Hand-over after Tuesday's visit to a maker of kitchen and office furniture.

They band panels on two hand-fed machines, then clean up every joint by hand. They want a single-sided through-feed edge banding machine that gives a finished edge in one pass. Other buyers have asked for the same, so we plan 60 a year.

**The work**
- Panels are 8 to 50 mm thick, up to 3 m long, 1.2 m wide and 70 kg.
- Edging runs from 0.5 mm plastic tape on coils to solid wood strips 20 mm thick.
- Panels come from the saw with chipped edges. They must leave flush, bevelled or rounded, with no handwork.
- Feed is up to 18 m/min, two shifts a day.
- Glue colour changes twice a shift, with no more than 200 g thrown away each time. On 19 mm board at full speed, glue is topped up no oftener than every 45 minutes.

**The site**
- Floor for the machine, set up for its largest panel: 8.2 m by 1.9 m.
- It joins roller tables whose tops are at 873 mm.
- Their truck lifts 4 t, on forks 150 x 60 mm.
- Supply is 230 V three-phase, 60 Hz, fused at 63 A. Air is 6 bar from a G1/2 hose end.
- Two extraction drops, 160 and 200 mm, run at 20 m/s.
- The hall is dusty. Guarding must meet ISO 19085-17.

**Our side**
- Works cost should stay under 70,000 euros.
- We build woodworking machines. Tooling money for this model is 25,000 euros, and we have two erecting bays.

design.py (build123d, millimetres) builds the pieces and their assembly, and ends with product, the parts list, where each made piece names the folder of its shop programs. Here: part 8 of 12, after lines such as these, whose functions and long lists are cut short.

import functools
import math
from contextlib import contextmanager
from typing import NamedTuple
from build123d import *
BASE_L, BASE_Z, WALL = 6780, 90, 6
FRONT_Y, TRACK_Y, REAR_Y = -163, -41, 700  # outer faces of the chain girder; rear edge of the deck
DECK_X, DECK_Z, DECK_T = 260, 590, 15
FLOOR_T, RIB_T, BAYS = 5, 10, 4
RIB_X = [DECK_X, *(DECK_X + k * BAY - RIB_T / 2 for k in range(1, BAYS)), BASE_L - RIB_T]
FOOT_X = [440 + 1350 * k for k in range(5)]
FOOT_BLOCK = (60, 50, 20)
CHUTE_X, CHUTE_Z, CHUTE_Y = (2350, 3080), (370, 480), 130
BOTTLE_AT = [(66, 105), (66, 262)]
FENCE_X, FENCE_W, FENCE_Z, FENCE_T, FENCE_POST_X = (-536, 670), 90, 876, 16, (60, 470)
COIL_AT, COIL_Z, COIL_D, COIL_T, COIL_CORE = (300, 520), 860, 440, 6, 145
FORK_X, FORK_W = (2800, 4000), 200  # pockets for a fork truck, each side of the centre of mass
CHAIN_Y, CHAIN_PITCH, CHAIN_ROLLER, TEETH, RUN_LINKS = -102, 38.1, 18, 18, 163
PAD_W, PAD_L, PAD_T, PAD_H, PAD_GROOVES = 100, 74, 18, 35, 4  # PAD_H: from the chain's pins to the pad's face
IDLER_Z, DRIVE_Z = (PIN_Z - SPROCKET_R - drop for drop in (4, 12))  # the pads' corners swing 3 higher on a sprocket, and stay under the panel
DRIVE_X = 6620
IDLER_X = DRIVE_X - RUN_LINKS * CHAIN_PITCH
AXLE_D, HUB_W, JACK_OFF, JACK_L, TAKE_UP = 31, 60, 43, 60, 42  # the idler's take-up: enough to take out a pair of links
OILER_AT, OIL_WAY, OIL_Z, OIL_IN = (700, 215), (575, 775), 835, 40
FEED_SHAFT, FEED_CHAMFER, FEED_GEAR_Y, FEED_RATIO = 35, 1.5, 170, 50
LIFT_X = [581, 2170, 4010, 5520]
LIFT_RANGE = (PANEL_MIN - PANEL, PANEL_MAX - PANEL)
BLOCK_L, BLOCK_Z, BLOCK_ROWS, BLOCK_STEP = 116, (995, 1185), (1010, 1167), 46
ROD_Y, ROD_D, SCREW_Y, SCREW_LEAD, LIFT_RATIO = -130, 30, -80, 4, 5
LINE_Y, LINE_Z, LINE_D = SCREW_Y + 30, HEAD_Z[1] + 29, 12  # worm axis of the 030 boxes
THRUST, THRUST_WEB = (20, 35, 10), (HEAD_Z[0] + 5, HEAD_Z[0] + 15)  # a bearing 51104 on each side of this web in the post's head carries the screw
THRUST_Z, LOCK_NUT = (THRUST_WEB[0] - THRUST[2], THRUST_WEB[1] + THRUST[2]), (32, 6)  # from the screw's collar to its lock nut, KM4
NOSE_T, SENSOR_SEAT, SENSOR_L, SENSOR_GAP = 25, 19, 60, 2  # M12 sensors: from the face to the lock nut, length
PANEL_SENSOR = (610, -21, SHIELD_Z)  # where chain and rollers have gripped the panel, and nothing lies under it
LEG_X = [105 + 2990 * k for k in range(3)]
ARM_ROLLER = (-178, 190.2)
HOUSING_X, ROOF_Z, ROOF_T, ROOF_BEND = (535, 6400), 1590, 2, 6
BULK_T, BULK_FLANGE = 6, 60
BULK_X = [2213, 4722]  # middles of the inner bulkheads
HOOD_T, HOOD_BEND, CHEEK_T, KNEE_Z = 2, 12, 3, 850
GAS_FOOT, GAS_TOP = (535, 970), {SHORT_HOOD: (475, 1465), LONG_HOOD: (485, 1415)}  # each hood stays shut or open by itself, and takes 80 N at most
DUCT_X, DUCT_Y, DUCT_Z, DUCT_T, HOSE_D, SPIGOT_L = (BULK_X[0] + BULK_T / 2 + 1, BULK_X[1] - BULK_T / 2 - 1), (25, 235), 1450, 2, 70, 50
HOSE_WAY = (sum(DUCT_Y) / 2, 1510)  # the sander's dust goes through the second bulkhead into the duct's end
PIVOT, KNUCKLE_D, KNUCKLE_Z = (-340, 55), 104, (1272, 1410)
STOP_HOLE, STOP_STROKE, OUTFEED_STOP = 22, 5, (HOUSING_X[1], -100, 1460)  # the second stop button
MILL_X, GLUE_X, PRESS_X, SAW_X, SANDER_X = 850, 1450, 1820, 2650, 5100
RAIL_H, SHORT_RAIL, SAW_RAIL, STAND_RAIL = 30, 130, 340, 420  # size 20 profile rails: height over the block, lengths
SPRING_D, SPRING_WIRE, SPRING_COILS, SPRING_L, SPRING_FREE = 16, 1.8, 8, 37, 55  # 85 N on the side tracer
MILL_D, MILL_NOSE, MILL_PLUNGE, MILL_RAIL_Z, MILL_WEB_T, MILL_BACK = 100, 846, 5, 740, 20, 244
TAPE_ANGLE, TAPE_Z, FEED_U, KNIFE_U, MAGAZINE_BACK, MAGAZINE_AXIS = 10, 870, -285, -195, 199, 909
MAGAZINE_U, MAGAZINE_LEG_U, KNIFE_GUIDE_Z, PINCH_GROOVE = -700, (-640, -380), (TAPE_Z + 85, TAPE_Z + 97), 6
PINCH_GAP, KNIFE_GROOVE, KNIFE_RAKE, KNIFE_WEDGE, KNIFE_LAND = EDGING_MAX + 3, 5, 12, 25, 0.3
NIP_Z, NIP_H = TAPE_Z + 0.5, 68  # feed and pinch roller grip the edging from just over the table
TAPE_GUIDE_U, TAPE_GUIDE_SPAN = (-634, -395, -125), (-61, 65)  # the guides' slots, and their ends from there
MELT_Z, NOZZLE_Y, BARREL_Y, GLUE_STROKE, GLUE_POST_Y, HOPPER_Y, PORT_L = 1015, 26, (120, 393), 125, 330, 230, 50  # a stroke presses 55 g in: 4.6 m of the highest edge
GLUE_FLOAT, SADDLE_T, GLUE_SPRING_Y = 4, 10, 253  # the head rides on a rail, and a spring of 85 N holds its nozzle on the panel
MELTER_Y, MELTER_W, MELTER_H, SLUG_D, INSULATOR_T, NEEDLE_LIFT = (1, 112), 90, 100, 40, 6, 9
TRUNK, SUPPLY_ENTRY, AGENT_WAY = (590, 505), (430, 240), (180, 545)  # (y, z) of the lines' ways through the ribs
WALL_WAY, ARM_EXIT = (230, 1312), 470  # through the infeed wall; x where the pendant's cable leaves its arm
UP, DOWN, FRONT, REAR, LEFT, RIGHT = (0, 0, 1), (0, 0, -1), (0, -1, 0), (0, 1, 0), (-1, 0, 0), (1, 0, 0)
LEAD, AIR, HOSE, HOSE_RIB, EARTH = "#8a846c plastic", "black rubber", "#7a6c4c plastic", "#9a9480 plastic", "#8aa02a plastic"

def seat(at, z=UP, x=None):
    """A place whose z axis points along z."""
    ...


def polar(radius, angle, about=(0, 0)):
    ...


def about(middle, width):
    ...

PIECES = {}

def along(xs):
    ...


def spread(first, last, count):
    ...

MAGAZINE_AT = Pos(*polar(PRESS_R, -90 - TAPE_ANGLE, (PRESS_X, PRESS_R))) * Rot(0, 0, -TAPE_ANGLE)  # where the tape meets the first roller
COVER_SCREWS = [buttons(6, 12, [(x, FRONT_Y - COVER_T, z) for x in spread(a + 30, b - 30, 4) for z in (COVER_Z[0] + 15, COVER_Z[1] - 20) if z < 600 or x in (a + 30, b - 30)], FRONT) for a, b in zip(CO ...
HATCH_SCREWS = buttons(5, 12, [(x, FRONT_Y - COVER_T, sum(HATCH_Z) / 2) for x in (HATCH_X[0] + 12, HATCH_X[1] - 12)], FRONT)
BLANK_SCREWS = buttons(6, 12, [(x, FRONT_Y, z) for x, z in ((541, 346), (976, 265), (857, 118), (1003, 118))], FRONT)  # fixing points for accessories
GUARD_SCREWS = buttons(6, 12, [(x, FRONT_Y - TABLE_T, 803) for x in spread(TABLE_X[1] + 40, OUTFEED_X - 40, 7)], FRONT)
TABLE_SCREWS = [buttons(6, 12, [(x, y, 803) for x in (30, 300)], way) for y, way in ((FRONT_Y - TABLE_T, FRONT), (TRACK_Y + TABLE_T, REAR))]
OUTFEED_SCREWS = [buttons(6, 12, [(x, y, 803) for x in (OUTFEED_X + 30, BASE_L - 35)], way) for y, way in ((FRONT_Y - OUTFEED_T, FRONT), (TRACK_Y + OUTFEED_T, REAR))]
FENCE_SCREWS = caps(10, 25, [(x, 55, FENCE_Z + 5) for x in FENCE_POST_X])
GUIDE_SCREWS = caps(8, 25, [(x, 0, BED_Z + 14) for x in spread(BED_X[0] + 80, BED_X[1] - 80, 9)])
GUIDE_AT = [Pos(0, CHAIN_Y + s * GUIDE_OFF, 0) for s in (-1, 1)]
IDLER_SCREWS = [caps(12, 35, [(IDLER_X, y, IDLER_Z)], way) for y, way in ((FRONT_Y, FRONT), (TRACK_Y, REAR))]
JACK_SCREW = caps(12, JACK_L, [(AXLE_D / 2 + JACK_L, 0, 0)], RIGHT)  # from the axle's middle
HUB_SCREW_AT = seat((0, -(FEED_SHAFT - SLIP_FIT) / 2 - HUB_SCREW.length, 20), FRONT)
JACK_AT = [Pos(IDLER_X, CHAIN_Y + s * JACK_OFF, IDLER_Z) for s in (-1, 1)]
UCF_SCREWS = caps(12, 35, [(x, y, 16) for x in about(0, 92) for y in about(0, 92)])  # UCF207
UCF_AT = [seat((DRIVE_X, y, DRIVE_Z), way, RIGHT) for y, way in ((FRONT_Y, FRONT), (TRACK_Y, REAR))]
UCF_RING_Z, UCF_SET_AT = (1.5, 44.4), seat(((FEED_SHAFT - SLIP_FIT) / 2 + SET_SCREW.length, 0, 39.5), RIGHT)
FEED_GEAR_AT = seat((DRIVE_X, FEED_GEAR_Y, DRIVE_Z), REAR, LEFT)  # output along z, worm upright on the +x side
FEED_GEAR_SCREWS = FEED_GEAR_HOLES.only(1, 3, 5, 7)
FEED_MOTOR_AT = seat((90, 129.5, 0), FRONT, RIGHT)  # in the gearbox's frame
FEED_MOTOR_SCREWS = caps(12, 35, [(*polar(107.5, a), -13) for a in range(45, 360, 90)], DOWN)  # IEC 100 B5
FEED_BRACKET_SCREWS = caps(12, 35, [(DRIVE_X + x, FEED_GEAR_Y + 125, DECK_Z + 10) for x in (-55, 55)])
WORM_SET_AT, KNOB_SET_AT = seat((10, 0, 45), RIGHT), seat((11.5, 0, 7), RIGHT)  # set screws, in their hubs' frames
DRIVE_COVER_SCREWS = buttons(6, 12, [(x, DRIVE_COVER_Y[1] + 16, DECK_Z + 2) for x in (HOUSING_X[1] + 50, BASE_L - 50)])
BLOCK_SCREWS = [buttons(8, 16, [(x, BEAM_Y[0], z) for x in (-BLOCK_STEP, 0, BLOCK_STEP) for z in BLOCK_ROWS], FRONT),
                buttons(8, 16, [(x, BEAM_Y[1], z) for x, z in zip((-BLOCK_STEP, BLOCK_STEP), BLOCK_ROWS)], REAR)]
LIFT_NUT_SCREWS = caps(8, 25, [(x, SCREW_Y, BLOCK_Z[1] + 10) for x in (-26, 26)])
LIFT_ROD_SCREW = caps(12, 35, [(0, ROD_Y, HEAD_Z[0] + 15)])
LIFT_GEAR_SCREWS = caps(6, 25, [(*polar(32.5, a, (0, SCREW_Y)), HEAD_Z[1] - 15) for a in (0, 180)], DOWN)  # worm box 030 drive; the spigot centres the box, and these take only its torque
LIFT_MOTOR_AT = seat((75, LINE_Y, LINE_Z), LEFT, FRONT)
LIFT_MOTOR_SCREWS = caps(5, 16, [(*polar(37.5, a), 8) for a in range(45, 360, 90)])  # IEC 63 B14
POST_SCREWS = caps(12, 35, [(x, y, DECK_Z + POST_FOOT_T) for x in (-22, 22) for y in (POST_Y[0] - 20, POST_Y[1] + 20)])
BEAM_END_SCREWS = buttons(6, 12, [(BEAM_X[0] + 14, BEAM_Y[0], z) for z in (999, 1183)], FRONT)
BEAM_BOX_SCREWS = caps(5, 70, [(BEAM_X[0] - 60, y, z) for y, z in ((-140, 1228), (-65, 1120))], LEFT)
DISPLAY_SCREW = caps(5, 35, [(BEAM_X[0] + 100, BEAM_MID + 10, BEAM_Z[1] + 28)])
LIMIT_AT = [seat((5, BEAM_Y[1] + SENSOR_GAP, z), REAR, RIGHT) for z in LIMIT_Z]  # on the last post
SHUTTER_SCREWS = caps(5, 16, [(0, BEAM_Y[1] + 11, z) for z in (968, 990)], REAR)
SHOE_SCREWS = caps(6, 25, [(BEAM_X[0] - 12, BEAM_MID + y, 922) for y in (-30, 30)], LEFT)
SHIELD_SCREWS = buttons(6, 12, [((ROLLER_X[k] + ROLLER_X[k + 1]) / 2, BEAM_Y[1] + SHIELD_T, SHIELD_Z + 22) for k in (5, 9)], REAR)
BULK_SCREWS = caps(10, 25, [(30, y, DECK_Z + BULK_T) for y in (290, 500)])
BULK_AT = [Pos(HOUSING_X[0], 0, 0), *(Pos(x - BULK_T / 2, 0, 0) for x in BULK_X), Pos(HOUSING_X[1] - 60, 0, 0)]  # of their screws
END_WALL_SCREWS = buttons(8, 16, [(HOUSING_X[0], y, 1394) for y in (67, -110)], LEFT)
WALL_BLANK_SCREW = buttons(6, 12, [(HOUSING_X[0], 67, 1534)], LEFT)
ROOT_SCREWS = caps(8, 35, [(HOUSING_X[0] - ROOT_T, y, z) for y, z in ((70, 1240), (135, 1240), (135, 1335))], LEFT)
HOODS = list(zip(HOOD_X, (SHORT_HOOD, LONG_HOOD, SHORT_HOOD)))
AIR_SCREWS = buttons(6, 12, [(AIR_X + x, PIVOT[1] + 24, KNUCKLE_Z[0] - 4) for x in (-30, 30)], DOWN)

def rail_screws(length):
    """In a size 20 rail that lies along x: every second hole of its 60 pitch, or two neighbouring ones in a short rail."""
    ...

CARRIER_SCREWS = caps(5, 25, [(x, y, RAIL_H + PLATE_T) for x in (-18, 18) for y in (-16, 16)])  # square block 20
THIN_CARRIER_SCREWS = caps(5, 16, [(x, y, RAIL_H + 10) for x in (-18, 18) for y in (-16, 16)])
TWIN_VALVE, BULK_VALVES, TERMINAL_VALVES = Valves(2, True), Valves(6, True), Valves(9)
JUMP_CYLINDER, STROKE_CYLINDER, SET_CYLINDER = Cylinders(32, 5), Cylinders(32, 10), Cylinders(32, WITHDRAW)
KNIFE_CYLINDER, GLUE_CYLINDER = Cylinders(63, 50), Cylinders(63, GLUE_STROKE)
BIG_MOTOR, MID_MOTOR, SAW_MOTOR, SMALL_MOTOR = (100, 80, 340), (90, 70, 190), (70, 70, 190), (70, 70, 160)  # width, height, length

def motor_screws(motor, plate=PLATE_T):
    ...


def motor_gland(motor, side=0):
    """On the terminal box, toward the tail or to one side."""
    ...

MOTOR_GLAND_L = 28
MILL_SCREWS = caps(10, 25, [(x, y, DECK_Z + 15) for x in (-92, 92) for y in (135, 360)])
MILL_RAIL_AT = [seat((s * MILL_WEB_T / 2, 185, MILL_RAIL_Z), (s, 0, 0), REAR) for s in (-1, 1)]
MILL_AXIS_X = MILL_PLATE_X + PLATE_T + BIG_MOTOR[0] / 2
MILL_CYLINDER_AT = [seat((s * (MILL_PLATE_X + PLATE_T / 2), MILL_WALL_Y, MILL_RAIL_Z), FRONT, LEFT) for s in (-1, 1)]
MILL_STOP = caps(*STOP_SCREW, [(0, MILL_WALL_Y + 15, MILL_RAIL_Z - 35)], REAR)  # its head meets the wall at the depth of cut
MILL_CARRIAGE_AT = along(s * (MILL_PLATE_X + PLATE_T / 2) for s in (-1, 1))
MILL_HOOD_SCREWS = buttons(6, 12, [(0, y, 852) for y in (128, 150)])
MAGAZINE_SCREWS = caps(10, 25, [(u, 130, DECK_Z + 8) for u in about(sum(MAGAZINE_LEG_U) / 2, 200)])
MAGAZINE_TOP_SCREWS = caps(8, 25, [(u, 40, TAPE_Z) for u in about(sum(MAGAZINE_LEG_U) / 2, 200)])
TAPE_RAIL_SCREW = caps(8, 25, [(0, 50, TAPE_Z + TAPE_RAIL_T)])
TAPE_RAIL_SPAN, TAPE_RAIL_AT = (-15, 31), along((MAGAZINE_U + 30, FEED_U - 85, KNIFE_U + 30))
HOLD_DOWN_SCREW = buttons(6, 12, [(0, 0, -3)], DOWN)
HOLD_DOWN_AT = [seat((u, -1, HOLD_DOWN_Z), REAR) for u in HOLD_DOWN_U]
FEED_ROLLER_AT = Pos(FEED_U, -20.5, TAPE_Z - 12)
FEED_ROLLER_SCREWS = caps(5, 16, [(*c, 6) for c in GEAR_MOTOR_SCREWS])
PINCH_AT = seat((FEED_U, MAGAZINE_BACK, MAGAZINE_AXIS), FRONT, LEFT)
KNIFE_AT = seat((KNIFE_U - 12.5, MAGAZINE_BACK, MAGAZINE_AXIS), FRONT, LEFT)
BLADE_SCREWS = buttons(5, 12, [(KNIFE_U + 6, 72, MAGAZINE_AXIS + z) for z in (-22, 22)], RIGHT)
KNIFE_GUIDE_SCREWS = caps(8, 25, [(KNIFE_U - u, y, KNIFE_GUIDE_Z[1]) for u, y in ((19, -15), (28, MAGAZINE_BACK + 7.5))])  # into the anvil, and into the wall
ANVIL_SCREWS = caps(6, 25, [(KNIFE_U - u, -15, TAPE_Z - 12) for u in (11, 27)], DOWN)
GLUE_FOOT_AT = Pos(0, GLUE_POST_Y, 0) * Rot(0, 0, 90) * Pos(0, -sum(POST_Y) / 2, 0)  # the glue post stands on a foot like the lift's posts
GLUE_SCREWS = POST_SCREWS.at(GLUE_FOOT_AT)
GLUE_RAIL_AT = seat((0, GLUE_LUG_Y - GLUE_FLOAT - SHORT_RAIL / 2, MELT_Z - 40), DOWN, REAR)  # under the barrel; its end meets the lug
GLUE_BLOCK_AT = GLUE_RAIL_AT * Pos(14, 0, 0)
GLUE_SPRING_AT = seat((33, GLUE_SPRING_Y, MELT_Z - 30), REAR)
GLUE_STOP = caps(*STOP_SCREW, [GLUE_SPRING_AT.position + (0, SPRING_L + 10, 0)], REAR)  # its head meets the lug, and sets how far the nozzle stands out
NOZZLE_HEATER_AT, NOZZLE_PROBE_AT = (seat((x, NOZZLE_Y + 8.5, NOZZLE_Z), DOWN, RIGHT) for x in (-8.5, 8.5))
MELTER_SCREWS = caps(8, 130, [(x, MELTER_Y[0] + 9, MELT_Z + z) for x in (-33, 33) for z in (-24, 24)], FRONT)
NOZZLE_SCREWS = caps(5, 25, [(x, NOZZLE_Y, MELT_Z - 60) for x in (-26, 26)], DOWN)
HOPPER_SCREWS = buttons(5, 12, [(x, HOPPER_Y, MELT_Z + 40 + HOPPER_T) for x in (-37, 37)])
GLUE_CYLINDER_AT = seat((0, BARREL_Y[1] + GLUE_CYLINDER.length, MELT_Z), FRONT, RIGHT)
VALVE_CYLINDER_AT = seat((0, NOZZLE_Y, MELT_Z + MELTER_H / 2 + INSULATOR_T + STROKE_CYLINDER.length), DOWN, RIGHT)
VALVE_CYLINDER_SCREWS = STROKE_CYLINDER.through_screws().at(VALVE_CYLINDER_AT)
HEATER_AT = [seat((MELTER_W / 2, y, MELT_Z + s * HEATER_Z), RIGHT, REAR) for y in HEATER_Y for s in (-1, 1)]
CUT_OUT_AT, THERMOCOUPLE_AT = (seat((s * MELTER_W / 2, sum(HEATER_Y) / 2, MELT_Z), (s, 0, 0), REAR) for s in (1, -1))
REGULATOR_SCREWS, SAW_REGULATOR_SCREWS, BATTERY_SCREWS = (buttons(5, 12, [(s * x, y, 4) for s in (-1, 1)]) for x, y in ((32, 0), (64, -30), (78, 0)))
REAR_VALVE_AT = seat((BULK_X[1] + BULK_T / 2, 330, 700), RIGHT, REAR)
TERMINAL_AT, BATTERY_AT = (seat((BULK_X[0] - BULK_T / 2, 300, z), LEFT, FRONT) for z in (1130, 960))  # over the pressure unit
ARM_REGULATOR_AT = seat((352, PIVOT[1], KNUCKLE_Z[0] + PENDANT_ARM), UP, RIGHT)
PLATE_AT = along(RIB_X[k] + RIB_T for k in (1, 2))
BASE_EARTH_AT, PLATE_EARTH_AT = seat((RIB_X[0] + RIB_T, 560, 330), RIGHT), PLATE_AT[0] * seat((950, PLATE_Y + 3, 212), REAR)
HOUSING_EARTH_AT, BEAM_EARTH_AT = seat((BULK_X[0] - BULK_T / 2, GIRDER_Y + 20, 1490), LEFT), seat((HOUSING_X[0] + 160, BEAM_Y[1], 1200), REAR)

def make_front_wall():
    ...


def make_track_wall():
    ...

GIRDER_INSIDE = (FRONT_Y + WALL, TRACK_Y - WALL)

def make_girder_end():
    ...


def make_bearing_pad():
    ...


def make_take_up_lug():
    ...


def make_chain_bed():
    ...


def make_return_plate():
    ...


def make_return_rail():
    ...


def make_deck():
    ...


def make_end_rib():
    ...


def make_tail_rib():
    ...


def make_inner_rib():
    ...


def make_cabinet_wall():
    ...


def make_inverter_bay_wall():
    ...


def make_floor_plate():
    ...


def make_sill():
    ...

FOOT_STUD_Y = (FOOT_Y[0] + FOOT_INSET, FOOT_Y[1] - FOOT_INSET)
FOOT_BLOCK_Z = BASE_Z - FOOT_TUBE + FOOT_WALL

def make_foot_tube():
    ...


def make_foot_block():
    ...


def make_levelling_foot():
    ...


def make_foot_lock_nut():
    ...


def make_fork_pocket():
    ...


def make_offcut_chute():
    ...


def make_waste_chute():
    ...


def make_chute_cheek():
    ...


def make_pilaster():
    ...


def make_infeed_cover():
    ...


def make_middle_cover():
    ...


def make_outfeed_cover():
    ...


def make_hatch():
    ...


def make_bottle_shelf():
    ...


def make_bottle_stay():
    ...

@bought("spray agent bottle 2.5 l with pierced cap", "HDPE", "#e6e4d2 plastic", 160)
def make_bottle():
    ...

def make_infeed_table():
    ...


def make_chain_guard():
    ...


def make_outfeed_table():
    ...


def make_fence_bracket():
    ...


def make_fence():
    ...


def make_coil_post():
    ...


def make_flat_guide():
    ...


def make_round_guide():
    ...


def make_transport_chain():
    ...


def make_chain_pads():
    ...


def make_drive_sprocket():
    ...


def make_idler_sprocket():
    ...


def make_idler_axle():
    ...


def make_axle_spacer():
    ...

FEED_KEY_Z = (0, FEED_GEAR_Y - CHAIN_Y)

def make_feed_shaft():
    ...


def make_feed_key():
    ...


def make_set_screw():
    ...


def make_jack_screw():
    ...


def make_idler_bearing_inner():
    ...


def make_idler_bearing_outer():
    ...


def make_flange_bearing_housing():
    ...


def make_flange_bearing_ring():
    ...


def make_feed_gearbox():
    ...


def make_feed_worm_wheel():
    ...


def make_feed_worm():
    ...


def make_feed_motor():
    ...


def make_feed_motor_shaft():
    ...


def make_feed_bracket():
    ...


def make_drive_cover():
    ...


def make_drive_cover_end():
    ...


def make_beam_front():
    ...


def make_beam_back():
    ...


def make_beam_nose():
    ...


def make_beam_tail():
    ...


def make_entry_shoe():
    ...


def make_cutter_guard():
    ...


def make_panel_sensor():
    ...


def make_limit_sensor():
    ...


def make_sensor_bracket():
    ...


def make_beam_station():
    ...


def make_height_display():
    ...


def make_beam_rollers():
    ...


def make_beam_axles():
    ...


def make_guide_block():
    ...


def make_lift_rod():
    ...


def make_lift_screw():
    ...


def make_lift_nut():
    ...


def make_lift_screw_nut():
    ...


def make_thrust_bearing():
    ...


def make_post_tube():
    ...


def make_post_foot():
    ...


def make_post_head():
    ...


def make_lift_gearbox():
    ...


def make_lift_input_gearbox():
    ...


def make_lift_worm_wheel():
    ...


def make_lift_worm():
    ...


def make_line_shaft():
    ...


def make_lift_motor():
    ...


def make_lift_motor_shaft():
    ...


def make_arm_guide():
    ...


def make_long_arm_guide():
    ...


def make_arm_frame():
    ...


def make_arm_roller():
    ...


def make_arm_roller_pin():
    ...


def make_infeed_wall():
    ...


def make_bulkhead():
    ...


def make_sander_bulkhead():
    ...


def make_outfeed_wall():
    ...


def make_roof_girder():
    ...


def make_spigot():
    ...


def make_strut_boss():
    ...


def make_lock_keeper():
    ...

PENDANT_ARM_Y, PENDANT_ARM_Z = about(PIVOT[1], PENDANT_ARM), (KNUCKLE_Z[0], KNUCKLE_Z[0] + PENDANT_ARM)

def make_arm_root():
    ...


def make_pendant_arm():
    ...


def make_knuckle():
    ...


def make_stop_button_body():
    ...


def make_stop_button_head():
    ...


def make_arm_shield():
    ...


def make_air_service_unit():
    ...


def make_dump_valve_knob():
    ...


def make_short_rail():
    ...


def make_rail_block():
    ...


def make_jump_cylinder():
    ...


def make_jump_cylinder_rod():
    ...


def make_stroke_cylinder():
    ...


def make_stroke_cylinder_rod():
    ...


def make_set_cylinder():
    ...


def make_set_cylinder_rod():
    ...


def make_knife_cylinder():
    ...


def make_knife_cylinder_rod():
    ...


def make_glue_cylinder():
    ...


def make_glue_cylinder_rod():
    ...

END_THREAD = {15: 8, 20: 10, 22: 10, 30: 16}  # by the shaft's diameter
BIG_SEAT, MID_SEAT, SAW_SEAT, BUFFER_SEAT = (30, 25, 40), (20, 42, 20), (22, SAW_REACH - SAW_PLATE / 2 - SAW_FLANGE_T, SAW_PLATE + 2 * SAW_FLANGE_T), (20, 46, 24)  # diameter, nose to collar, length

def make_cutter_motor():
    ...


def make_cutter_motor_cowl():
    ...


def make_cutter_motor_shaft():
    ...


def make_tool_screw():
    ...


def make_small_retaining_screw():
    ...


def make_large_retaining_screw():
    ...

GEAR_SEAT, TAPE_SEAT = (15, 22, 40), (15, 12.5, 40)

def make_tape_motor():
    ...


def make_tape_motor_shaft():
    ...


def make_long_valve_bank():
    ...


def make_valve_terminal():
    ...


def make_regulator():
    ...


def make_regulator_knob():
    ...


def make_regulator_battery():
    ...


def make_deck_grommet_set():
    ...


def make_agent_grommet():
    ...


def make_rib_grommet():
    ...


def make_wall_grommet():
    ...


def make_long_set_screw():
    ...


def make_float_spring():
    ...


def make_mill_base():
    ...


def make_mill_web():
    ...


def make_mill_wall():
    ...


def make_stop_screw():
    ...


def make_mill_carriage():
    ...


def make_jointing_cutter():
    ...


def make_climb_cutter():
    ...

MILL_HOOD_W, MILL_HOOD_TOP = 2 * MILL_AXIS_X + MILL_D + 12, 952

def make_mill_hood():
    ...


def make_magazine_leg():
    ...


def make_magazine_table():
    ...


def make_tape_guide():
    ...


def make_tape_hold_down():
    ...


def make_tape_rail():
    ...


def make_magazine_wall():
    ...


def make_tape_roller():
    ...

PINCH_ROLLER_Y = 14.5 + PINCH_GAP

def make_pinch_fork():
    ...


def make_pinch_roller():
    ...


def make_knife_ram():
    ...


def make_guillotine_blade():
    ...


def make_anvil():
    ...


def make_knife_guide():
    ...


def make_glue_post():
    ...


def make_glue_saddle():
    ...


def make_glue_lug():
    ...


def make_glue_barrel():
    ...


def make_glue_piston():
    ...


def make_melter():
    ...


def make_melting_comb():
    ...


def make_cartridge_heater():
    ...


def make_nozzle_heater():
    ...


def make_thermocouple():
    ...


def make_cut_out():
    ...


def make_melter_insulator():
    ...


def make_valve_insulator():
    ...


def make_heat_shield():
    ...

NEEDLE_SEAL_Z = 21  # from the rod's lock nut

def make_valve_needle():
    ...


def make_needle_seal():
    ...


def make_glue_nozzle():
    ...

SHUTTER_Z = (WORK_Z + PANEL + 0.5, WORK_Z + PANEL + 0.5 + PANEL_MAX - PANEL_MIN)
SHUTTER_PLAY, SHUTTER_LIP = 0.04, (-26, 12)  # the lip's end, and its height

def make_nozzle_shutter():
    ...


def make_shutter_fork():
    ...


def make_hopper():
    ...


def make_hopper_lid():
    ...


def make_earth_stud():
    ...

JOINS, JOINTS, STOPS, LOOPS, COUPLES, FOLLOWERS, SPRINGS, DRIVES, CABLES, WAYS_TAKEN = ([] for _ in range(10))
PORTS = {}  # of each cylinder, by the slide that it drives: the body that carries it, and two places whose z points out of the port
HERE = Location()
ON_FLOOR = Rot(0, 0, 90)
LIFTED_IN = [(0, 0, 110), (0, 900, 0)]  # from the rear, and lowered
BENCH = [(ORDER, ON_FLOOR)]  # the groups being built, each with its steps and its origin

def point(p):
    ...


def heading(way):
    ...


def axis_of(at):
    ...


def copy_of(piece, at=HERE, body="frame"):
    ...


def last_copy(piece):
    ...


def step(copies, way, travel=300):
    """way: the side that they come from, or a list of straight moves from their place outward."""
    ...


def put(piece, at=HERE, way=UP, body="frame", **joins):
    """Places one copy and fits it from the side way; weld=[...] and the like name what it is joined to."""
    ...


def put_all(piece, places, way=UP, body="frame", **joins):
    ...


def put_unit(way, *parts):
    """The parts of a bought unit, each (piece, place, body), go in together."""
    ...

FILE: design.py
def screw(screws, body="frame", way=None):
    name = f"{screws.head} screw M{screws.d}x{screws.length}"
    PIECES[name] = {"bought": f"{'ISO4762' if screws.head == 'Cap' else 'ISO7380'} M{screws.d}x{screws.length}"}
    return step([copy_of(name, s, body) for s in screws.seats], way or axis_of(screws.seats[0]), screws.length + 2)


@contextmanager
def group(name, way=UP, at=HERE):
    """What is placed inside is built on the bench about at, then fitted as one."""
    BENCH.append(([], BENCH[-1][1] * at))
    yield
    BENCH[-2][0].append({"group": name, "steps": BENCH.pop()[0]})
    step([f"@{name}"], way)


@contextmanager
def working_at(station):
    """What is placed inside goes straight onto the machine, about that station."""
    BENCH.append((BENCH[-1][0], BENCH[-1][1] * station))
    yield
    BENCH.pop()


def joint(name, kind, on, at, way, span=None, **more):
    """A joint that moves the body of the same name."""
    JOINTS.append({"name": name, "type": kind, "on": on, "moves": name, "at": point(at), "axis": heading(way), **({"range": list(span)} if span else {}), **more})


def stop(name, at, *between):
    STOPS.append({"joint": name, "at": at, "between": list(between)})


def drive(name, by, rated, peak, speed):
    DRIVES.append({"joint": name, "by": list(by), "rated": rated, "peak": peak, "speed": speed, "brake": False})


def cylinder(name, case, rod, size, at, out, way, on="frame", speed=300, spare=0):
    """A compact cylinder whose rod stands out by so much, and the slide that it drives.
    Its force is rated at 6 bar. spare: the stroke that is left when what it drives has met its seat."""
    parts = put_unit(way, (case, at, on), (rod, at * Pos(0, 0, out), name))
    span, force = (-out, size.stroke - spare - out), round(0.6 * math.pi * size.bore ** 2 / 4)
    joint(name, "slide", on, (at * Pos(0, 0, size.shoulder + out)).position, axis_of(at), span)
    for end in span[:1] if spare else span:
        stop(name, end, *parts)
    drive(name, parts, force, force, speed)
    note_ports(name, on, at, size.ports, FRONT)
    return parts


def note_ports(name, on, at, ports, way):
    PORTS[name] = on, [ON_FLOOR.inverse() * BENCH[-1][1] * at * seat(port, way) for port in ports]


def bent(corners, reach):
    """Straight runs whose bends begin so far before each corner: (number of the corner, point, heading) where runs and bends meet."""
    points = [Vector(p) for p in corners]
    points = [p for p, before in zip(points, [None, *points]) if before is None or (p - before).length > 1]
    ways = [(b - a).normalized() for a, b in zip(points, points[1:])]
    through = [(0, points[0], ways[0])]
    for k, p in enumerate(points[1:-1], 1):
        back = min(reach, 0.48 * (p - points[k - 1]).length, 0.48 * (p - points[k + 1]).length)
        through += [(k, p - ways[k - 1] * back, ways[k - 1]), (k, p + ways[k] * back, ways[k])]
    return [*through, (len(points), points[-1], ways[-1])]


def cable(d, finish, through, body, riding):
    CABLES.append({"d": d, "finish": finish, "through": [[body if k < riding else "frame", point(p), heading(way)] for k, p, way in through]})


def line(d, finish, *corners, body="frame", riding=1, bend=4):
    """A cable or tube along straight runs with bends of so many diameters; the first corners ride on body."""
    cable(d, finish, bent(corners, bend * d), body, riding)


def hose(*corners, body="frame", pitch=0):
    """An extraction hose; with a pitch, the wire that is wound in its wall stands out."""
    d = HOSE_D + 4
    through = bent(corners, 4 * d)
    if pitch:
        runs = [(k, Edge.make_line(a, b) if (b - a).normalized().dot(way) > 0.9999 else Edge.make_tangent_arc(a, way, b)) for (k, a, way), (_, b, _) in zip(through, through[1:])]
        through = [(k + (t > 0), run @ t, run % t) for k, run in runs for t in ((0,) if run.geom_type == GeomType.LINE else (0, 1 / 3, 2 / 3))] + through[-1:]
        path, out, wire = Wire([run for _, run in runs]), Vector(REAR), []
        for t in spread(0, 1, round(4 * path.length / pitch)):  # quarter turns
            way = path % t
            out = way.cross(out).normalized()
            wire.append((int(t > 0), path @ t + out * (d / 2), (way.cross(out) * (math.pi * d) + way * pitch).normalized()))
        cable(5, HOSE_RIB, wire, body, 1)
    cable(d, HOSE, through, body, 1)


def on_deck(x, y, d=6):
    return x, y, DECK_Z + d / 2 + 0.5


def in_way(way, radius=11.5):
    """The next free place round the rim of a hole in the deck."""
    WAYS_TAKEN.append(way)
    return polar(radius, WAYS_TAKEN.count(way) * math.degrees(2 * math.asin(3.8 / radius)), way)


def lead_out(port, length):
    """A port whose z points out of it, and a point so far before it."""
    return port.position, (port * Pos(0, 0, length)).position


def gland_of(motor, at, side=0):
    """Where the cable leaves a high-frequency motor."""
    return (at * motor_gland(motor, side) * Pos(0, 0, MOTOR_GLAND_L)).position


def spindle(name, case, shaft, at, on, kw, rpm, way, cowl=None):
    """A motor, and the hinge of its shaft."""
    parts = put_unit(way, (case, at, on), (shaft, at, name), *([(cowl, at, on)] if cowl else []))
    joint(name, "hinge", on, at.position, axis_of(at))
    torque = round(9550 * kw / rpm, 2)
    drive(name, parts[:2], torque, 2 * torque, 6 * rpm)
    return parts


def tool(name, piece, at, seat_size, turned_over=False):
    """Keyed on the shaft, and clamped against its collar by the retaining screw."""
    _, collar, length = seat_size
    copy = put(piece, at * (Pos(0, 0, collar + length) * Rot(0, 180, 0) if turned_over else Pos(0, 0, collar)), axis_of(at), name)
    retain(name, at, *seat_size)
    return copy


def retain(name, at, d, collar, length):
    piece = {8: make_tool_screw, 10: make_small_retaining_screw, 16: make_large_retaining_screw}[END_THREAD[d]]
    step([copy_of(piece, at * Pos(0, 0, collar + length), name)], axis_of(at), 30)


def fit_rail(piece, length, at, on, way=None):
    put(piece, at, way or axis_of(at), on)
    screw(rail_screws(length).at(at), on)


def slide_on(length, at, blocks, end=1):
    """The blocks slide on from one end when the rail is screwed down."""
    return [step([copy_of(make_rail_block, place, body)], (at * Pos(end, 0, 0)).position - at.position, length + 40)[0] for place, body in blocks]


def rail_and_blocks(piece, length, at, blocks, on="frame", end=1, way=None):
    fit_rail(piece, length, at, on, way)
    return slide_on(length, at, blocks, end)


def coil_spring(piece, at, way, near, far):
    """It presses the body near, at its origin, away from the body far."""
    SPRINGS.append({"copy": put(piece, at, way, far), "from": [near, point(at.position)], "to": [far, point((at * Pos(0, 0, SPRING_L)).position)]})


def valve_bank(piece, valves, at, body="frame"):
    put(piece, at, axis_of(at), body)
    screw(valves.screws.at(at), body, [axis_of(at) * 100, (0, 600, 0)])


def line_hole(piece, at, panel, body="frame"):
    """A grommet, pushed in from the side that at's z points to."""
    step([copy := copy_of(piece, at, body)], axis_of(at), 25)
    JOINS.append([copy, panel, "snap"])


def stop_button(name, at, on="frame"):
    button = put_unit(axis_of(at), (make_stop_button_body, at, on), (make_stop_button_head, at, name))
    joint(name, "slide", on, at.position, -axis_of(at), (0, STOP_STROKE), holds_by=button)


def fit_base():
    feet = put_all(make_foot_tube, along(FOOT_X))
    for x, foot in zip(FOOT_X, feet):
        for y, way in zip(FOOT_STUD_Y, (FRONT, REAR)):
            put(make_foot_block, Pos(x, y, FOOT_BLOCK_Z), way, weld=[foot])
    floor = put(make_floor_plate, weld=feet)
    track = put(make_track_wall, weld=[floor])
    put_all(make_fork_pocket, along(FORK_X), REAR, weld=[floor, track])
    ribs = [put(piece, Pos(x, 0, 0), weld=[floor, track]) for piece, x in zip((make_end_rib, *[make_inner_rib] * (BAYS - 1), make_tail_rib), RIB_X)]
    walls = [put(piece, PLATE_AT[k], weld=[floor, *ribs[k + 1:k + 3]]) for k, piece in enumerate((make_inverter_bay_wall, make_cabinet_wall))]
    put(make_sill, way=REAR, weld=[floor])
    inside = put_all(make_girder_end, along((0, BASE_L - WALL)), FRONT, weld=[track])
    inside += [put(piece, way=FRONT, weld=[track]) for piece in (make_chain_bed, make_return_plate)]
    put_all(make_return_rail, [Pos(0, y, 0) for y in about(CHAIN_Y, PAD_W)], [(0, 0, 40), (0, -300, 0)], weld=inside[-1:])
    inside += put_all(make_chute_cheek, [Pos(x, sum(GIRDER_INSIDE) / 2) * Rot(0, 0, turn) for x, turn in zip(CHUTE_X, (0, 180))], FRONT, weld=[track])
    front = put(make_front_wall, way=FRONT, weld=inside)
    for at, jack_at, wall in zip(UCF_AT, JACK_AT, (front, track)):
        put(make_bearing_pad, at, weld=[wall])
        put(make_take_up_lug, jack_at, weld=[wall])
    for piece in (make_offcut_chute, make_waste_chute):
        put(piece, way=(0, 2, 1.6), weld=[front])
    deck = put(make_deck, weld=[track, *ribs, *walls])
    put(make_lock_keeper, way=REAR, weld=[deck])
    put(make_earth_stud, BASE_EARTH_AT, RIGHT, weld=[ribs[0]])
    put_all(make_arm_guide, along(LEG_X[::2]), FRONT, weld=[front, track])
    put(make_long_arm_guide, Pos(LEG_X[1], 0, 0), [(0, -900, 0)], weld=[front, track, walls[0]])
    frames = put_all(make_arm_frame, along(LEG_X), FRONT, weld=[front])
    put(make_pilaster, way=FRONT, weld=[front])
    shelf = put(make_bottle_shelf, way=LEFT, weld=[ribs[0]])
    put_all(make_bottle_stay, [Pos(0, y, 0) for _, y in BOTTLE_AT], LEFT, weld=[shelf])
    put_all(make_fence_bracket, along(FENCE_POST_X), REAR, weld=[track])
    put(make_coil_post, Pos(*COIL_AT), weld=[deck])
    for y, way in zip(FOOT_STUD_Y, (FRONT, REAR)):  # the nuts go in by the tubes' open ends
        put_all(make_foot_lock_nut, [Pos(x, y, FOOT_BLOCK_Z + FOOT_BLOCK[2]) for x in FOOT_X], way)
    put_all(make_levelling_foot, [Pos(x, y, 0) for x in FOOT_X for y in FOOT_STUD_Y], DOWN)
    for x, plate in zip(RIB_X[1:-1], ribs[1:]):
        line_hole(make_rib_grommet, seat((x, *TRUNK), LEFT), plate)
    line_hole(make_deck_grommet_set, Pos(0, 0, DECK_Z), deck)
    line_hole(make_agent_grommet, seat((DECK_X, *AGENT_WAY), LEFT), ribs[0])
    line_hole(make_wall_grommet, seat((OIL_WAY[0], TRACK_Y, OIL_WAY[1]), REAR), track)
    for x, frame in zip(LEG_X, frames):
        put(make_arm_roller, seat((x, *ARM_ROLLER), RIGHT), FRONT)  # turns on its pin, but has no joint
        put(make_arm_roller_pin, seat((x - 50, *ARM_ROLLER), RIGHT), LEFT, press=[frame])
    return shelf


def fit_transport():
    for piece, at in zip((make_flat_guide, make_round_guide), GUIDE_AT):
        put(piece, at)
        screw(GUIDE_SCREWS.at(at))
    idler_at, drive_at = (seat((x, CHAIN_Y, z), REAR, LEFT) for x, z in ((IDLER_X, IDLER_Z), (DRIVE_X, DRIVE_Z)))
    put_all(make_jack_screw, JACK_SCREW.at(*JACK_AT).seats, [(JACK_L + 10, 0, 0), (0, -400, 0)])
    with group("idler"):
        idler_wheel = put(make_idler_sprocket, idler_at, REAR, "idler")
        rings = [put_unit(way, (make_idler_bearing_inner, idler_at * Pos(0, 0, z)), (make_idler_bearing_outer, idler_at * Pos(0, 0, z), "idler")) for z, way in ((-HUB_W / 2, FRONT), (HUB_W / 2 - 15, REAR))]
        put(make_idler_axle, idler_at, FRONT, press=[inner for inner, _ in rings])
        put(make_axle_spacer, idler_at, REAR)
        JOINS.extend([outer, idler_wheel, "press"] for _, outer in rings)
    for screws in IDLER_SCREWS:
        screw(screws)
    drive_wheel = put(make_drive_sprocket, drive_at, UP, "feed")
    with group("feed shaft", FRONT):
        shaft = put(make_feed_shaft, drive_at, FRONT, "feed")
        put(make_feed_key, drive_at * Pos(0, 0, FEED_KEY_Z[0]), UP, "feed", press=[shaft])
    step([copy_of(make_long_set_screw, drive_at * HUB_SCREW_AT, "feed")], axis_of(drive_at * HUB_SCREW_AT), 30)
    for at in UCF_AT:
        put_unit(axis_of(at), (make_flange_bearing_housing, at), (make_flange_bearing_ring, at, "feed"))
        screw(UCF_SCREWS.at(at))
        put(make_set_screw, at * UCF_SET_AT, RIGHT, "feed")
    put(make_feed_key, drive_at * Pos(0, 0, FEED_KEY_Z[1]), UP, "feed", press=[shaft])
    motor_at = FEED_GEAR_AT * FEED_MOTOR_AT
    with group("feed drive", REAR):
        _, wheel, worm = put_unit(UP, (make_feed_gearbox, FEED_GEAR_AT), (make_feed_worm_wheel, FEED_GEAR_AT, "feed"), (make_feed_worm, motor_at, "feed motor"))
        motor = put_unit(UP, (make_feed_motor, motor_at), (make_feed_motor_shaft, motor_at, "feed motor"))
        screw(FEED_MOTOR_SCREWS.at(motor_at))
        put(make_feed_bracket, way=REAR)
        screw(FEED_GEAR_SCREWS.at(FEED_GEAR_AT))
    screw(FEED_BRACKET_SCREWS)
    chain, pads = copy_of(make_transport_chain), copy_of(make_chain_pads)  # they run round, but as a belt belong to the frame
    BENCH[-1][0].append({"put": [chain, pads], "in_place": "wound"})
    joint("feed", "hinge", "frame", drive_at.position, REAR)
    joint("idler", "hinge", "frame", idler_at.position, REAR)
    joint("feed motor", "hinge", "frame", motor_at.position, UP)
    COUPLES.append({"follows": "idler", "drive": "feed", "between": [idler_wheel, drive_wheel], "belt": chain})
    COUPLES.append({"follows": "feed motor", "drive": "feed", "ratio": FEED_RATIO, "between": [worm, wheel], "unit": True})
    drive("feed", motor, 410, 800, round(360 * 22000 / 60 / (TEETH * CHAIN_PITCH)))  # 22 m/min
    for piece, patterns in ((make_infeed_table, TABLE_SCREWS), (make_outfeed_table, OUTFEED_SCREWS)):
        put(piece)
        for screws in patterns:
            screw(screws)
    for piece, screws in ((make_chain_guard, GUARD_SCREWS), (make_hatch, HATCH_SCREWS), *zip((make_infeed_cover, make_middle_cover, make_outfeed_cover), COVER_SCREWS)):
        put(piece, way=FRONT)
        screw(screws)
    screw(BLANK_SCREWS)


def fit_beam():
    stations, line_at = along(LIFT_X), [seat((x, LINE_Y, LINE_Z), RIGHT, UP) for x in LIFT_X]
    with group("pressure beam and lift"):
        back = put(make_beam_back, body="beam")
        tail = put(make_beam_tail, way=FRONT, body="beam", weld=[back])
        put(make_earth_stud, BEAM_EARTH_AT, REAR, "beam", weld=[back])
        front = put(make_beam_front, way=FRONT, body="beam", weld=[back, tail])
        put_all(make_guide_block, stations, DOWN, "beam")
        for screws in BLOCK_SCREWS:
            screw(screws.at(*stations), "beam")
        put(make_beam_rollers, way=DOWN, body="beam")  # they turn, but have no joints
        put(make_beam_axles, way=REAR, body="beam")
        put(make_beam_nose, way=LEFT, body="beam")
        screw(BEAM_END_SCREWS, "beam")
        for piece, screws in ((make_entry_shoe, SHOE_SCREWS), (make_beam_station, BEAM_BOX_SCREWS)):
            put(piece, way=LEFT, body="beam")
            screw(screws, "beam")
        put(make_height_display, body="beam")
        screw(DISPLAY_SCREW, "beam")
        put(make_cutter_guard, way=REAR, body="beam")
        screw(SHIELD_SCREWS, "beam")
        put(make_panel_sensor, Pos(*PANEL_SENSOR), [(0, 0, 10), (0, 50, 0)], "beam")
        for k, (x, at) in enumerate(zip(LIFT_X, stations)):
            name, last = f"lift screw {k + 1}", k == len(LIFT_X) - 1
            lead, nut = put_unit(UP, (make_lift_screw, Pos(x, SCREW_Y, 0), name), (make_lift_nut, Pos(x, SCREW_Y, 0), "beam"))
            screw(LIFT_NUT_SCREWS.at(at), "beam")
            rod = put(make_lift_rod, Pos(x, ROD_Y, 0))
            put(make_thrust_bearing, Pos(x, SCREW_Y, THRUST_Z[0]), UP, name)
            with group(f"post {k + 1}"):
                foot = put(make_post_foot, at)
                post = put(make_post_tube, at, weld=[foot])
                put(make_post_head, at, weld=[post])
                if last:
                    put(make_sensor_bracket, at, FRONT, weld=[post])
                    put_all(make_limit_sensor, [at * place for place in LIMIT_AT], [(0, SENSOR_SEAT + 3, 0), (100, 0, 0)])
            screw(LIFT_ROD_SCREW.at(at))
            put(make_thrust_bearing, Pos(x, SCREW_Y, THRUST_WEB[1]), UP, name)
            put(make_lift_screw_nut, Pos(x, SCREW_Y, THRUST_Z[1]), UP, name)
            _, wheel, worm = put_unit(UP, (make_lift_input_gearbox if last else make_lift_gearbox, at), (make_lift_worm_wheel, Pos(x, SCREW_Y, LINE_Z), name), (make_lift_worm, line_at[k], "line shaft"))
            screw(LIFT_GEAR_SCREWS.at(at), way=[(0, 0, -47), (0, -200, 0)])
            joint(name, "hinge", "frame", (x, SCREW_Y, LINE_Z), UP)
            COUPLES.append({"follows": name, "drive": "beam", "ratio": -360 / SCREW_LEAD, "between": [lead, nut], "unit": True})
        put(make_line_shaft, line_at[0], RIGHT, "line shaft")
        put_all(make_set_screw, [at * WORM_SET_AT for at in line_at], UP, "line shaft")
        motor_at = stations[-1] * LIFT_MOTOR_AT
        motor = put_unit(RIGHT, (make_lift_motor, motor_at), (make_lift_motor_shaft, seat(motor_at.position, LEFT, DOWN), "line shaft"))
        screw(LIFT_MOTOR_SCREWS.at(motor_at))
    screw(POST_SCREWS.at(*stations))
    joint("beam", "slide", "frame", (LIFT_X[1], ROD_Y, sum(BLOCK_Z) / 2), UP, LIFT_RANGE)
    joint("line shaft", "hinge", "frame", line_at[0].position, RIGHT)
    COUPLES.append({"follows": "line shaft", "drive": name, "ratio": LIFT_RATIO, "between": [worm, wheel], "unit": True})
    stop("beam", LIFT_RANGE[0], nut, lead)
    stop("beam", LIFT_RANGE[1], front, rod)
    drive("beam", motor, 12000, 20000, 3.6)  # 6 N m x 5 x 0.8 through Tr20x4 at 0.35; the line shaft stays under its whirling speed


def fit_housing_frame():
    with group("housing frame"):
        girder = put(make_roof_girder)
        inner = [put(piece, at, FRONT, weld=[girder]) for piece, at in zip((make_bulkhead, make_sander_bulkhead), along(BULK_X))]
        put(make_earth_stud, HOUSING_EARTH_AT, LEFT, weld=inner[:1])
        put(make_spigot, seat((BULK_X[1] + BULK_T / 2, *HOSE_WAY), RIGHT), RIGHT, weld=inner[1:])
        walls = [put(make_infeed_wall, way=LEFT, weld=[girder]), *inner, put(make_outfeed_wall, way=RIGHT, weld=[girder])]
        for (x, length), pair in zip(HOODS, zip(walls, walls[1:])):
            for end, way, wall in zip((x, x + length), (RIGHT, LEFT), pair):
                put(make_strut_boss, seat((end, *GAS_FOOT), way) * Pos(0, 0, -CHEEK_T), way, weld=[wall])
        arm = put(make_pendant_arm, way=LEFT, weld=[put(make_arm_root, way=LEFT, weld=[walls[0]])])
        put(make_knuckle, Pos(*PIVOT), LEFT, weld=[arm])
        put(make_arm_shield, way=FRONT, weld=[arm])
    screw(BULK_SCREWS.at(*BULK_AT))
    put(make_fence, way=LEFT)
    screw(FENCE_SCREWS, way=[(0, 0, 60), (-1200, 0, 0)])
    with group("drive cover", [(0, 0, 700)]):
        put(make_drive_cover_end, way=RIGHT, weld=[put(make_drive_cover)])
    screw(DRIVE_COVER_SCREWS)
    screw(END_WALL_SCREWS)
    screw(WALL_BLANK_SCREW)
    screw(ROOT_SCREWS)
    stop_button("outfeed stop", seat(OUTFEED_STOP, RIGHT))
    line_hole(make_wall_grommet, seat((HOUSING_X[0], *WALL_WAY), LEFT), walls[0])
    line_hole(make_wall_grommet, seat((ARM_EXIT, PENDANT_ARM_Y[1], WALL_WAY[1]), REAR), arm)
    valve_bank(make_valve_terminal, TERMINAL_VALVES, TERMINAL_AT)
    valve_bank(make_long_valve_bank, BULK_VALVES, REAR_VALVE_AT)
    put(make_regulator_battery, BATTERY_AT, LEFT)
    screw(BATTERY_SCREWS.at(BATTERY_AT))
    JOINS.append([*put_unit(UP, (make_regulator_knob, ARM_REGULATOR_AT), (make_regulator, ARM_REGULATOR_AT)), "press"])
    screw(REGULATOR_SCREWS.at(ARM_REGULATOR_AT))
    put_unit([(0, 0, -20), (0, 400, 0)], (make_air_service_unit,), (make_dump_valve_knob,))  # the knobs of valves and regulators have no joints
    screw(AIR_SCREWS)


def fit_pre_milling():
    with group("pre-milling unit", LIFTED_IN, Pos(MILL_X, 0, 0)):
        base = put(make_mill_base)
        web = put(make_mill_web, weld=[base])
        wall = put(make_mill_wall, weld=[base, web])
        for k, s in enumerate((-1, 1)):
            slide, name, side = f"mill slide {k + 1}", f"mill spindle {k + 1}", (s, 0, 0)
            block_at = MILL_RAIL_AT[k] * Pos(15, 0, 0)
            at = seat((s * MILL_AXIS_X, MILL_D / 2, MILL_NOSE), UP, (-s, 0, 0))
            rail_and_blocks(make_short_rail, SHORT_RAIL, MILL_RAIL_AT[k], [(block_at, slide)], end=-1)
            with group(f"jointing head {k + 1}", side):
                put(make_mill_carriage, MILL_CARRIAGE_AT[k], body=slide)
                cylinder(slide, make_jump_cylinder, make_jump_cylinder_rod, JUMP_CYLINDER, MILL_CYLINDER_AT[k], MILL_PLUNGE, REAR)
                spindle(name, make_cutter_motor, make_cutter_motor_shaft, at, slide, 2, 12000, side, make_cutter_motor_cowl)
                screw(motor_screws(BIG_MOTOR).at(at), slide)
                tool(name, make_climb_cutter if k else make_jointing_cutter, at, BIG_SEAT)
            screw(CARRIER_SCREWS.at(block_at), slide)
            screw(JUMP_CYLINDER.rear_screws(15).at(MILL_CYLINDER_AT[k]))
            stop(slide, 0, put(make_stop_screw, *MILL_STOP.at(MILL_CARRIAGE_AT[k]).seats, REAR, slide), wall)
        with group("jointing hood"):
            hood = put(make_mill_hood)
            put_all(make_spigot, [Pos(s * MILL_AXIS_X, 55, MILL_HOOD_TOP + 2) for s in (-1, 1)], weld=[hood])
        screw(MILL_HOOD_SCREWS)
    screw(MILL_SCREWS.at(Pos(MILL_X, 0, 0)))

def fit_magazine():
    with group("magazine", [(-8, 0, 0), (0, 700, 0)], MAGAZINE_AT):
        table = put(make_magazine_table)
        put_all(make_tape_guide, along(TAPE_GUIDE_U), weld=[table])
        put(make_magazine_wall, weld=[table])
        put(make_magazine_leg, way=DOWN)
        screw(MAGAZINE_TOP_SCREWS)
        put_all(make_tape_rail, TAPE_RAIL_AT)
        screw(TAPE_RAIL_SCREW.at(*TAPE_RAIL_AT))
        put_all(make_tape_hold_down, HOLD_DOWN_AT)
        screw(HOLD_DOWN_SCREW.at(*HOLD_DOWN_AT))
        put(make_anvil)
        screw(ANVIL_SCREWS)
        spindle("tape feed", make_tape_motor, make_tape_motor_shaft, FEED_ROLLER_AT, "frame", 0.075, 190, DOWN)
        screw(FEED_ROLLER_SCREWS.at(FEED_ROLLER_AT))
        driven = tool("tape feed", make_tape_roller, FEED_ROLLER_AT, TAPE_SEAT)
        with group("pinch"):
            fork = put(make_pinch_fork, body="pinch")
            roller = put(make_pinch_roller, Pos(FEED_U, PINCH_ROLLER_Y, NIP_Z + NIP_H / 2), FRONT, "pinch")  # turns on its pin, but has no joint
            put(make_arm_roller_pin, Pos(FEED_U, PINCH_ROLLER_Y, TAPE_Z - PINCH_GROOVE + 0.5), UP, "pinch", press=[fork])
            cylinder("pinch", make_set_cylinder, make_set_cylinder_rod, SET_CYLINDER, PINCH_AT, 0, REAR, spare=SET_CYLINDER.stroke - PINCH_GAP)
        stop("pinch", PINCH_GAP, roller, driven)
        screw(SET_CYLINDER.rear_screws(15).at(PINCH_AT))
        with group("guillotine"):
            put(make_knife_ram, body="guillotine")
            put(make_guillotine_blade, way=RIGHT, body="guillotine")
            screw(BLADE_SCREWS, "guillotine")
            cylinder("guillotine", make_knife_cylinder, make_knife_cylinder_rod, KNIFE_CYLINDER, KNIFE_AT, 0, REAR, speed=600)
        screw(KNIFE_CYLINDER.rear_screws(15).at(KNIFE_AT))
        put(make_knife_guide)
        screw(KNIFE_GUIDE_SCREWS)
    screw(MAGAZINE_SCREWS.at(MAGAZINE_AT))


def fit_glue_head(head):
    """Melter, nozzle and hopper with their two cylinders."""
    put(make_heat_shield, way=FRONT, body=head)
    put(make_melter_insulator, way=FRONT, body=head)
    with group("melter", FRONT):
        melter = put(make_melter, body=head)
        put(make_melting_comb, seat((0, MELTER_Y[1], MELT_Z), FRONT, RIGHT), REAR, head, press=[melter])
        put(make_thermocouple, THERMOCOUPLE_AT, LEFT, head)
    screw(MELTER_SCREWS, head)
    put_all(make_cartridge_heater, HEATER_AT, RIGHT, head)
    put(make_cut_out, CUT_OUT_AT, [(10, 0, 0), (0, -150, 0)], head)
    put(make_glue_nozzle, way=DOWN, body=head)
    screw(NOZZLE_SCREWS, head)
    put(make_nozzle_shutter, way=DOWN, body="glue shutter")
    put(make_nozzle_heater, NOZZLE_HEATER_AT, DOWN, head)
    put(make_thermocouple, NOZZLE_PROBE_AT, DOWN, head)
    name, at = "glue piston", GLUE_CYLINDER_AT
    with group(name, REAR):
        cylinder(name, make_glue_cylinder, make_glue_cylinder_rod, GLUE_CYLINDER, at, 0, UP, head)
        put(make_glue_piston, at * Pos(0, 0, GLUE_CYLINDER.shoulder), FRONT, name)
    for k in range(2):
        screw(GLUE_CYLINDER.front_screws(15).only(k).at(at), head)
    put(make_valve_insulator, body=head)
    name, at = "glue valve", VALVE_CYLINDER_AT * Pos(0, 0, STROKE_CYLINDER.shoulder + NEEDLE_LIFT)
    with group(name):
        cylinder(name, make_stroke_cylinder, make_stroke_cylinder_rod, STROKE_CYLINDER, VALVE_CYLINDER_AT, NEEDLE_LIFT, UP, head, spare=STROKE_CYLINDER.stroke - NEEDLE_LIFT)
        stop(name, 0, put(make_valve_needle, at, DOWN, name), melter)
        step([copy_of(make_needle_seal, at * Pos(0, 0, NEEDLE_SEAL_Z), name)], DOWN, 30)
    screw(VALVE_CYLINDER_SCREWS, head)
    hopper = put(make_hopper, Pos(0, HOPPER_Y, 0), body=head)
    screw(HOPPER_SCREWS, head)
    put(make_hopper_lid, Pos(0, HOPPER_Y, 0), body=head, rests=[hopper])


def fit_glue_station():
    head, station = "glue float", Pos(GLUE_X, 0, 0)
    put(make_shutter_fork, station, [(0, 40, 0), *LIFTED_IN], "beam")
    screw(SHUTTER_SCREWS.at(station), "beam")
    with group("glue station", [(-30, 0, 0), *LIFTED_IN], station):
        joint(head, "slide", "frame", GLUE_BLOCK_AT.position, REAR, (0, GLUE_FLOAT))
        joint("glue shutter", "slide", head, (0, NOZZLE_Y, SHUTTER_Z[0]), UP, LIFT_RANGE)
        foot = put(make_post_foot, GLUE_FOOT_AT)
        post = put(make_glue_post, weld=[foot])
        lug = put(make_glue_lug, weld=[put(make_glue_saddle, weld=[post])])
        with group("glue head"):
            put(make_glue_barrel, body=head)
            rail_and_blocks(make_short_rail, SHORT_RAIL, GLUE_RAIL_AT, [(GLUE_BLOCK_AT, "frame")], head)
            rail = last_copy(make_short_rail)
            fit_glue_head(head)
        screw(THIN_CARRIER_SCREWS.at(GLUE_BLOCK_AT))
        coil_spring(make_float_spring, GLUE_SPRING_AT, RIGHT, head, "frame")
        stop(head, 0, put(make_stop_screw, *GLUE_STOP.seats, [(0, GLUE_STOP.length + 2, 0), (60, 0, 0)], head), lug)
        stop(head, GLUE_FLOAT, rail, lug)
    screw(GLUE_SCREWS.at(station))
    lip = (GLUE_X, SHUTTER_LIP[0] + 6, SHUTTER_Z[1] - SHUTTER_LIP[1] / 2)
    LOOPS.append({"between": ["beam", "glue shutter"], "type": "slot", "at": point(lip), "axis": heading(RIGHT), "along": heading(REAR)})
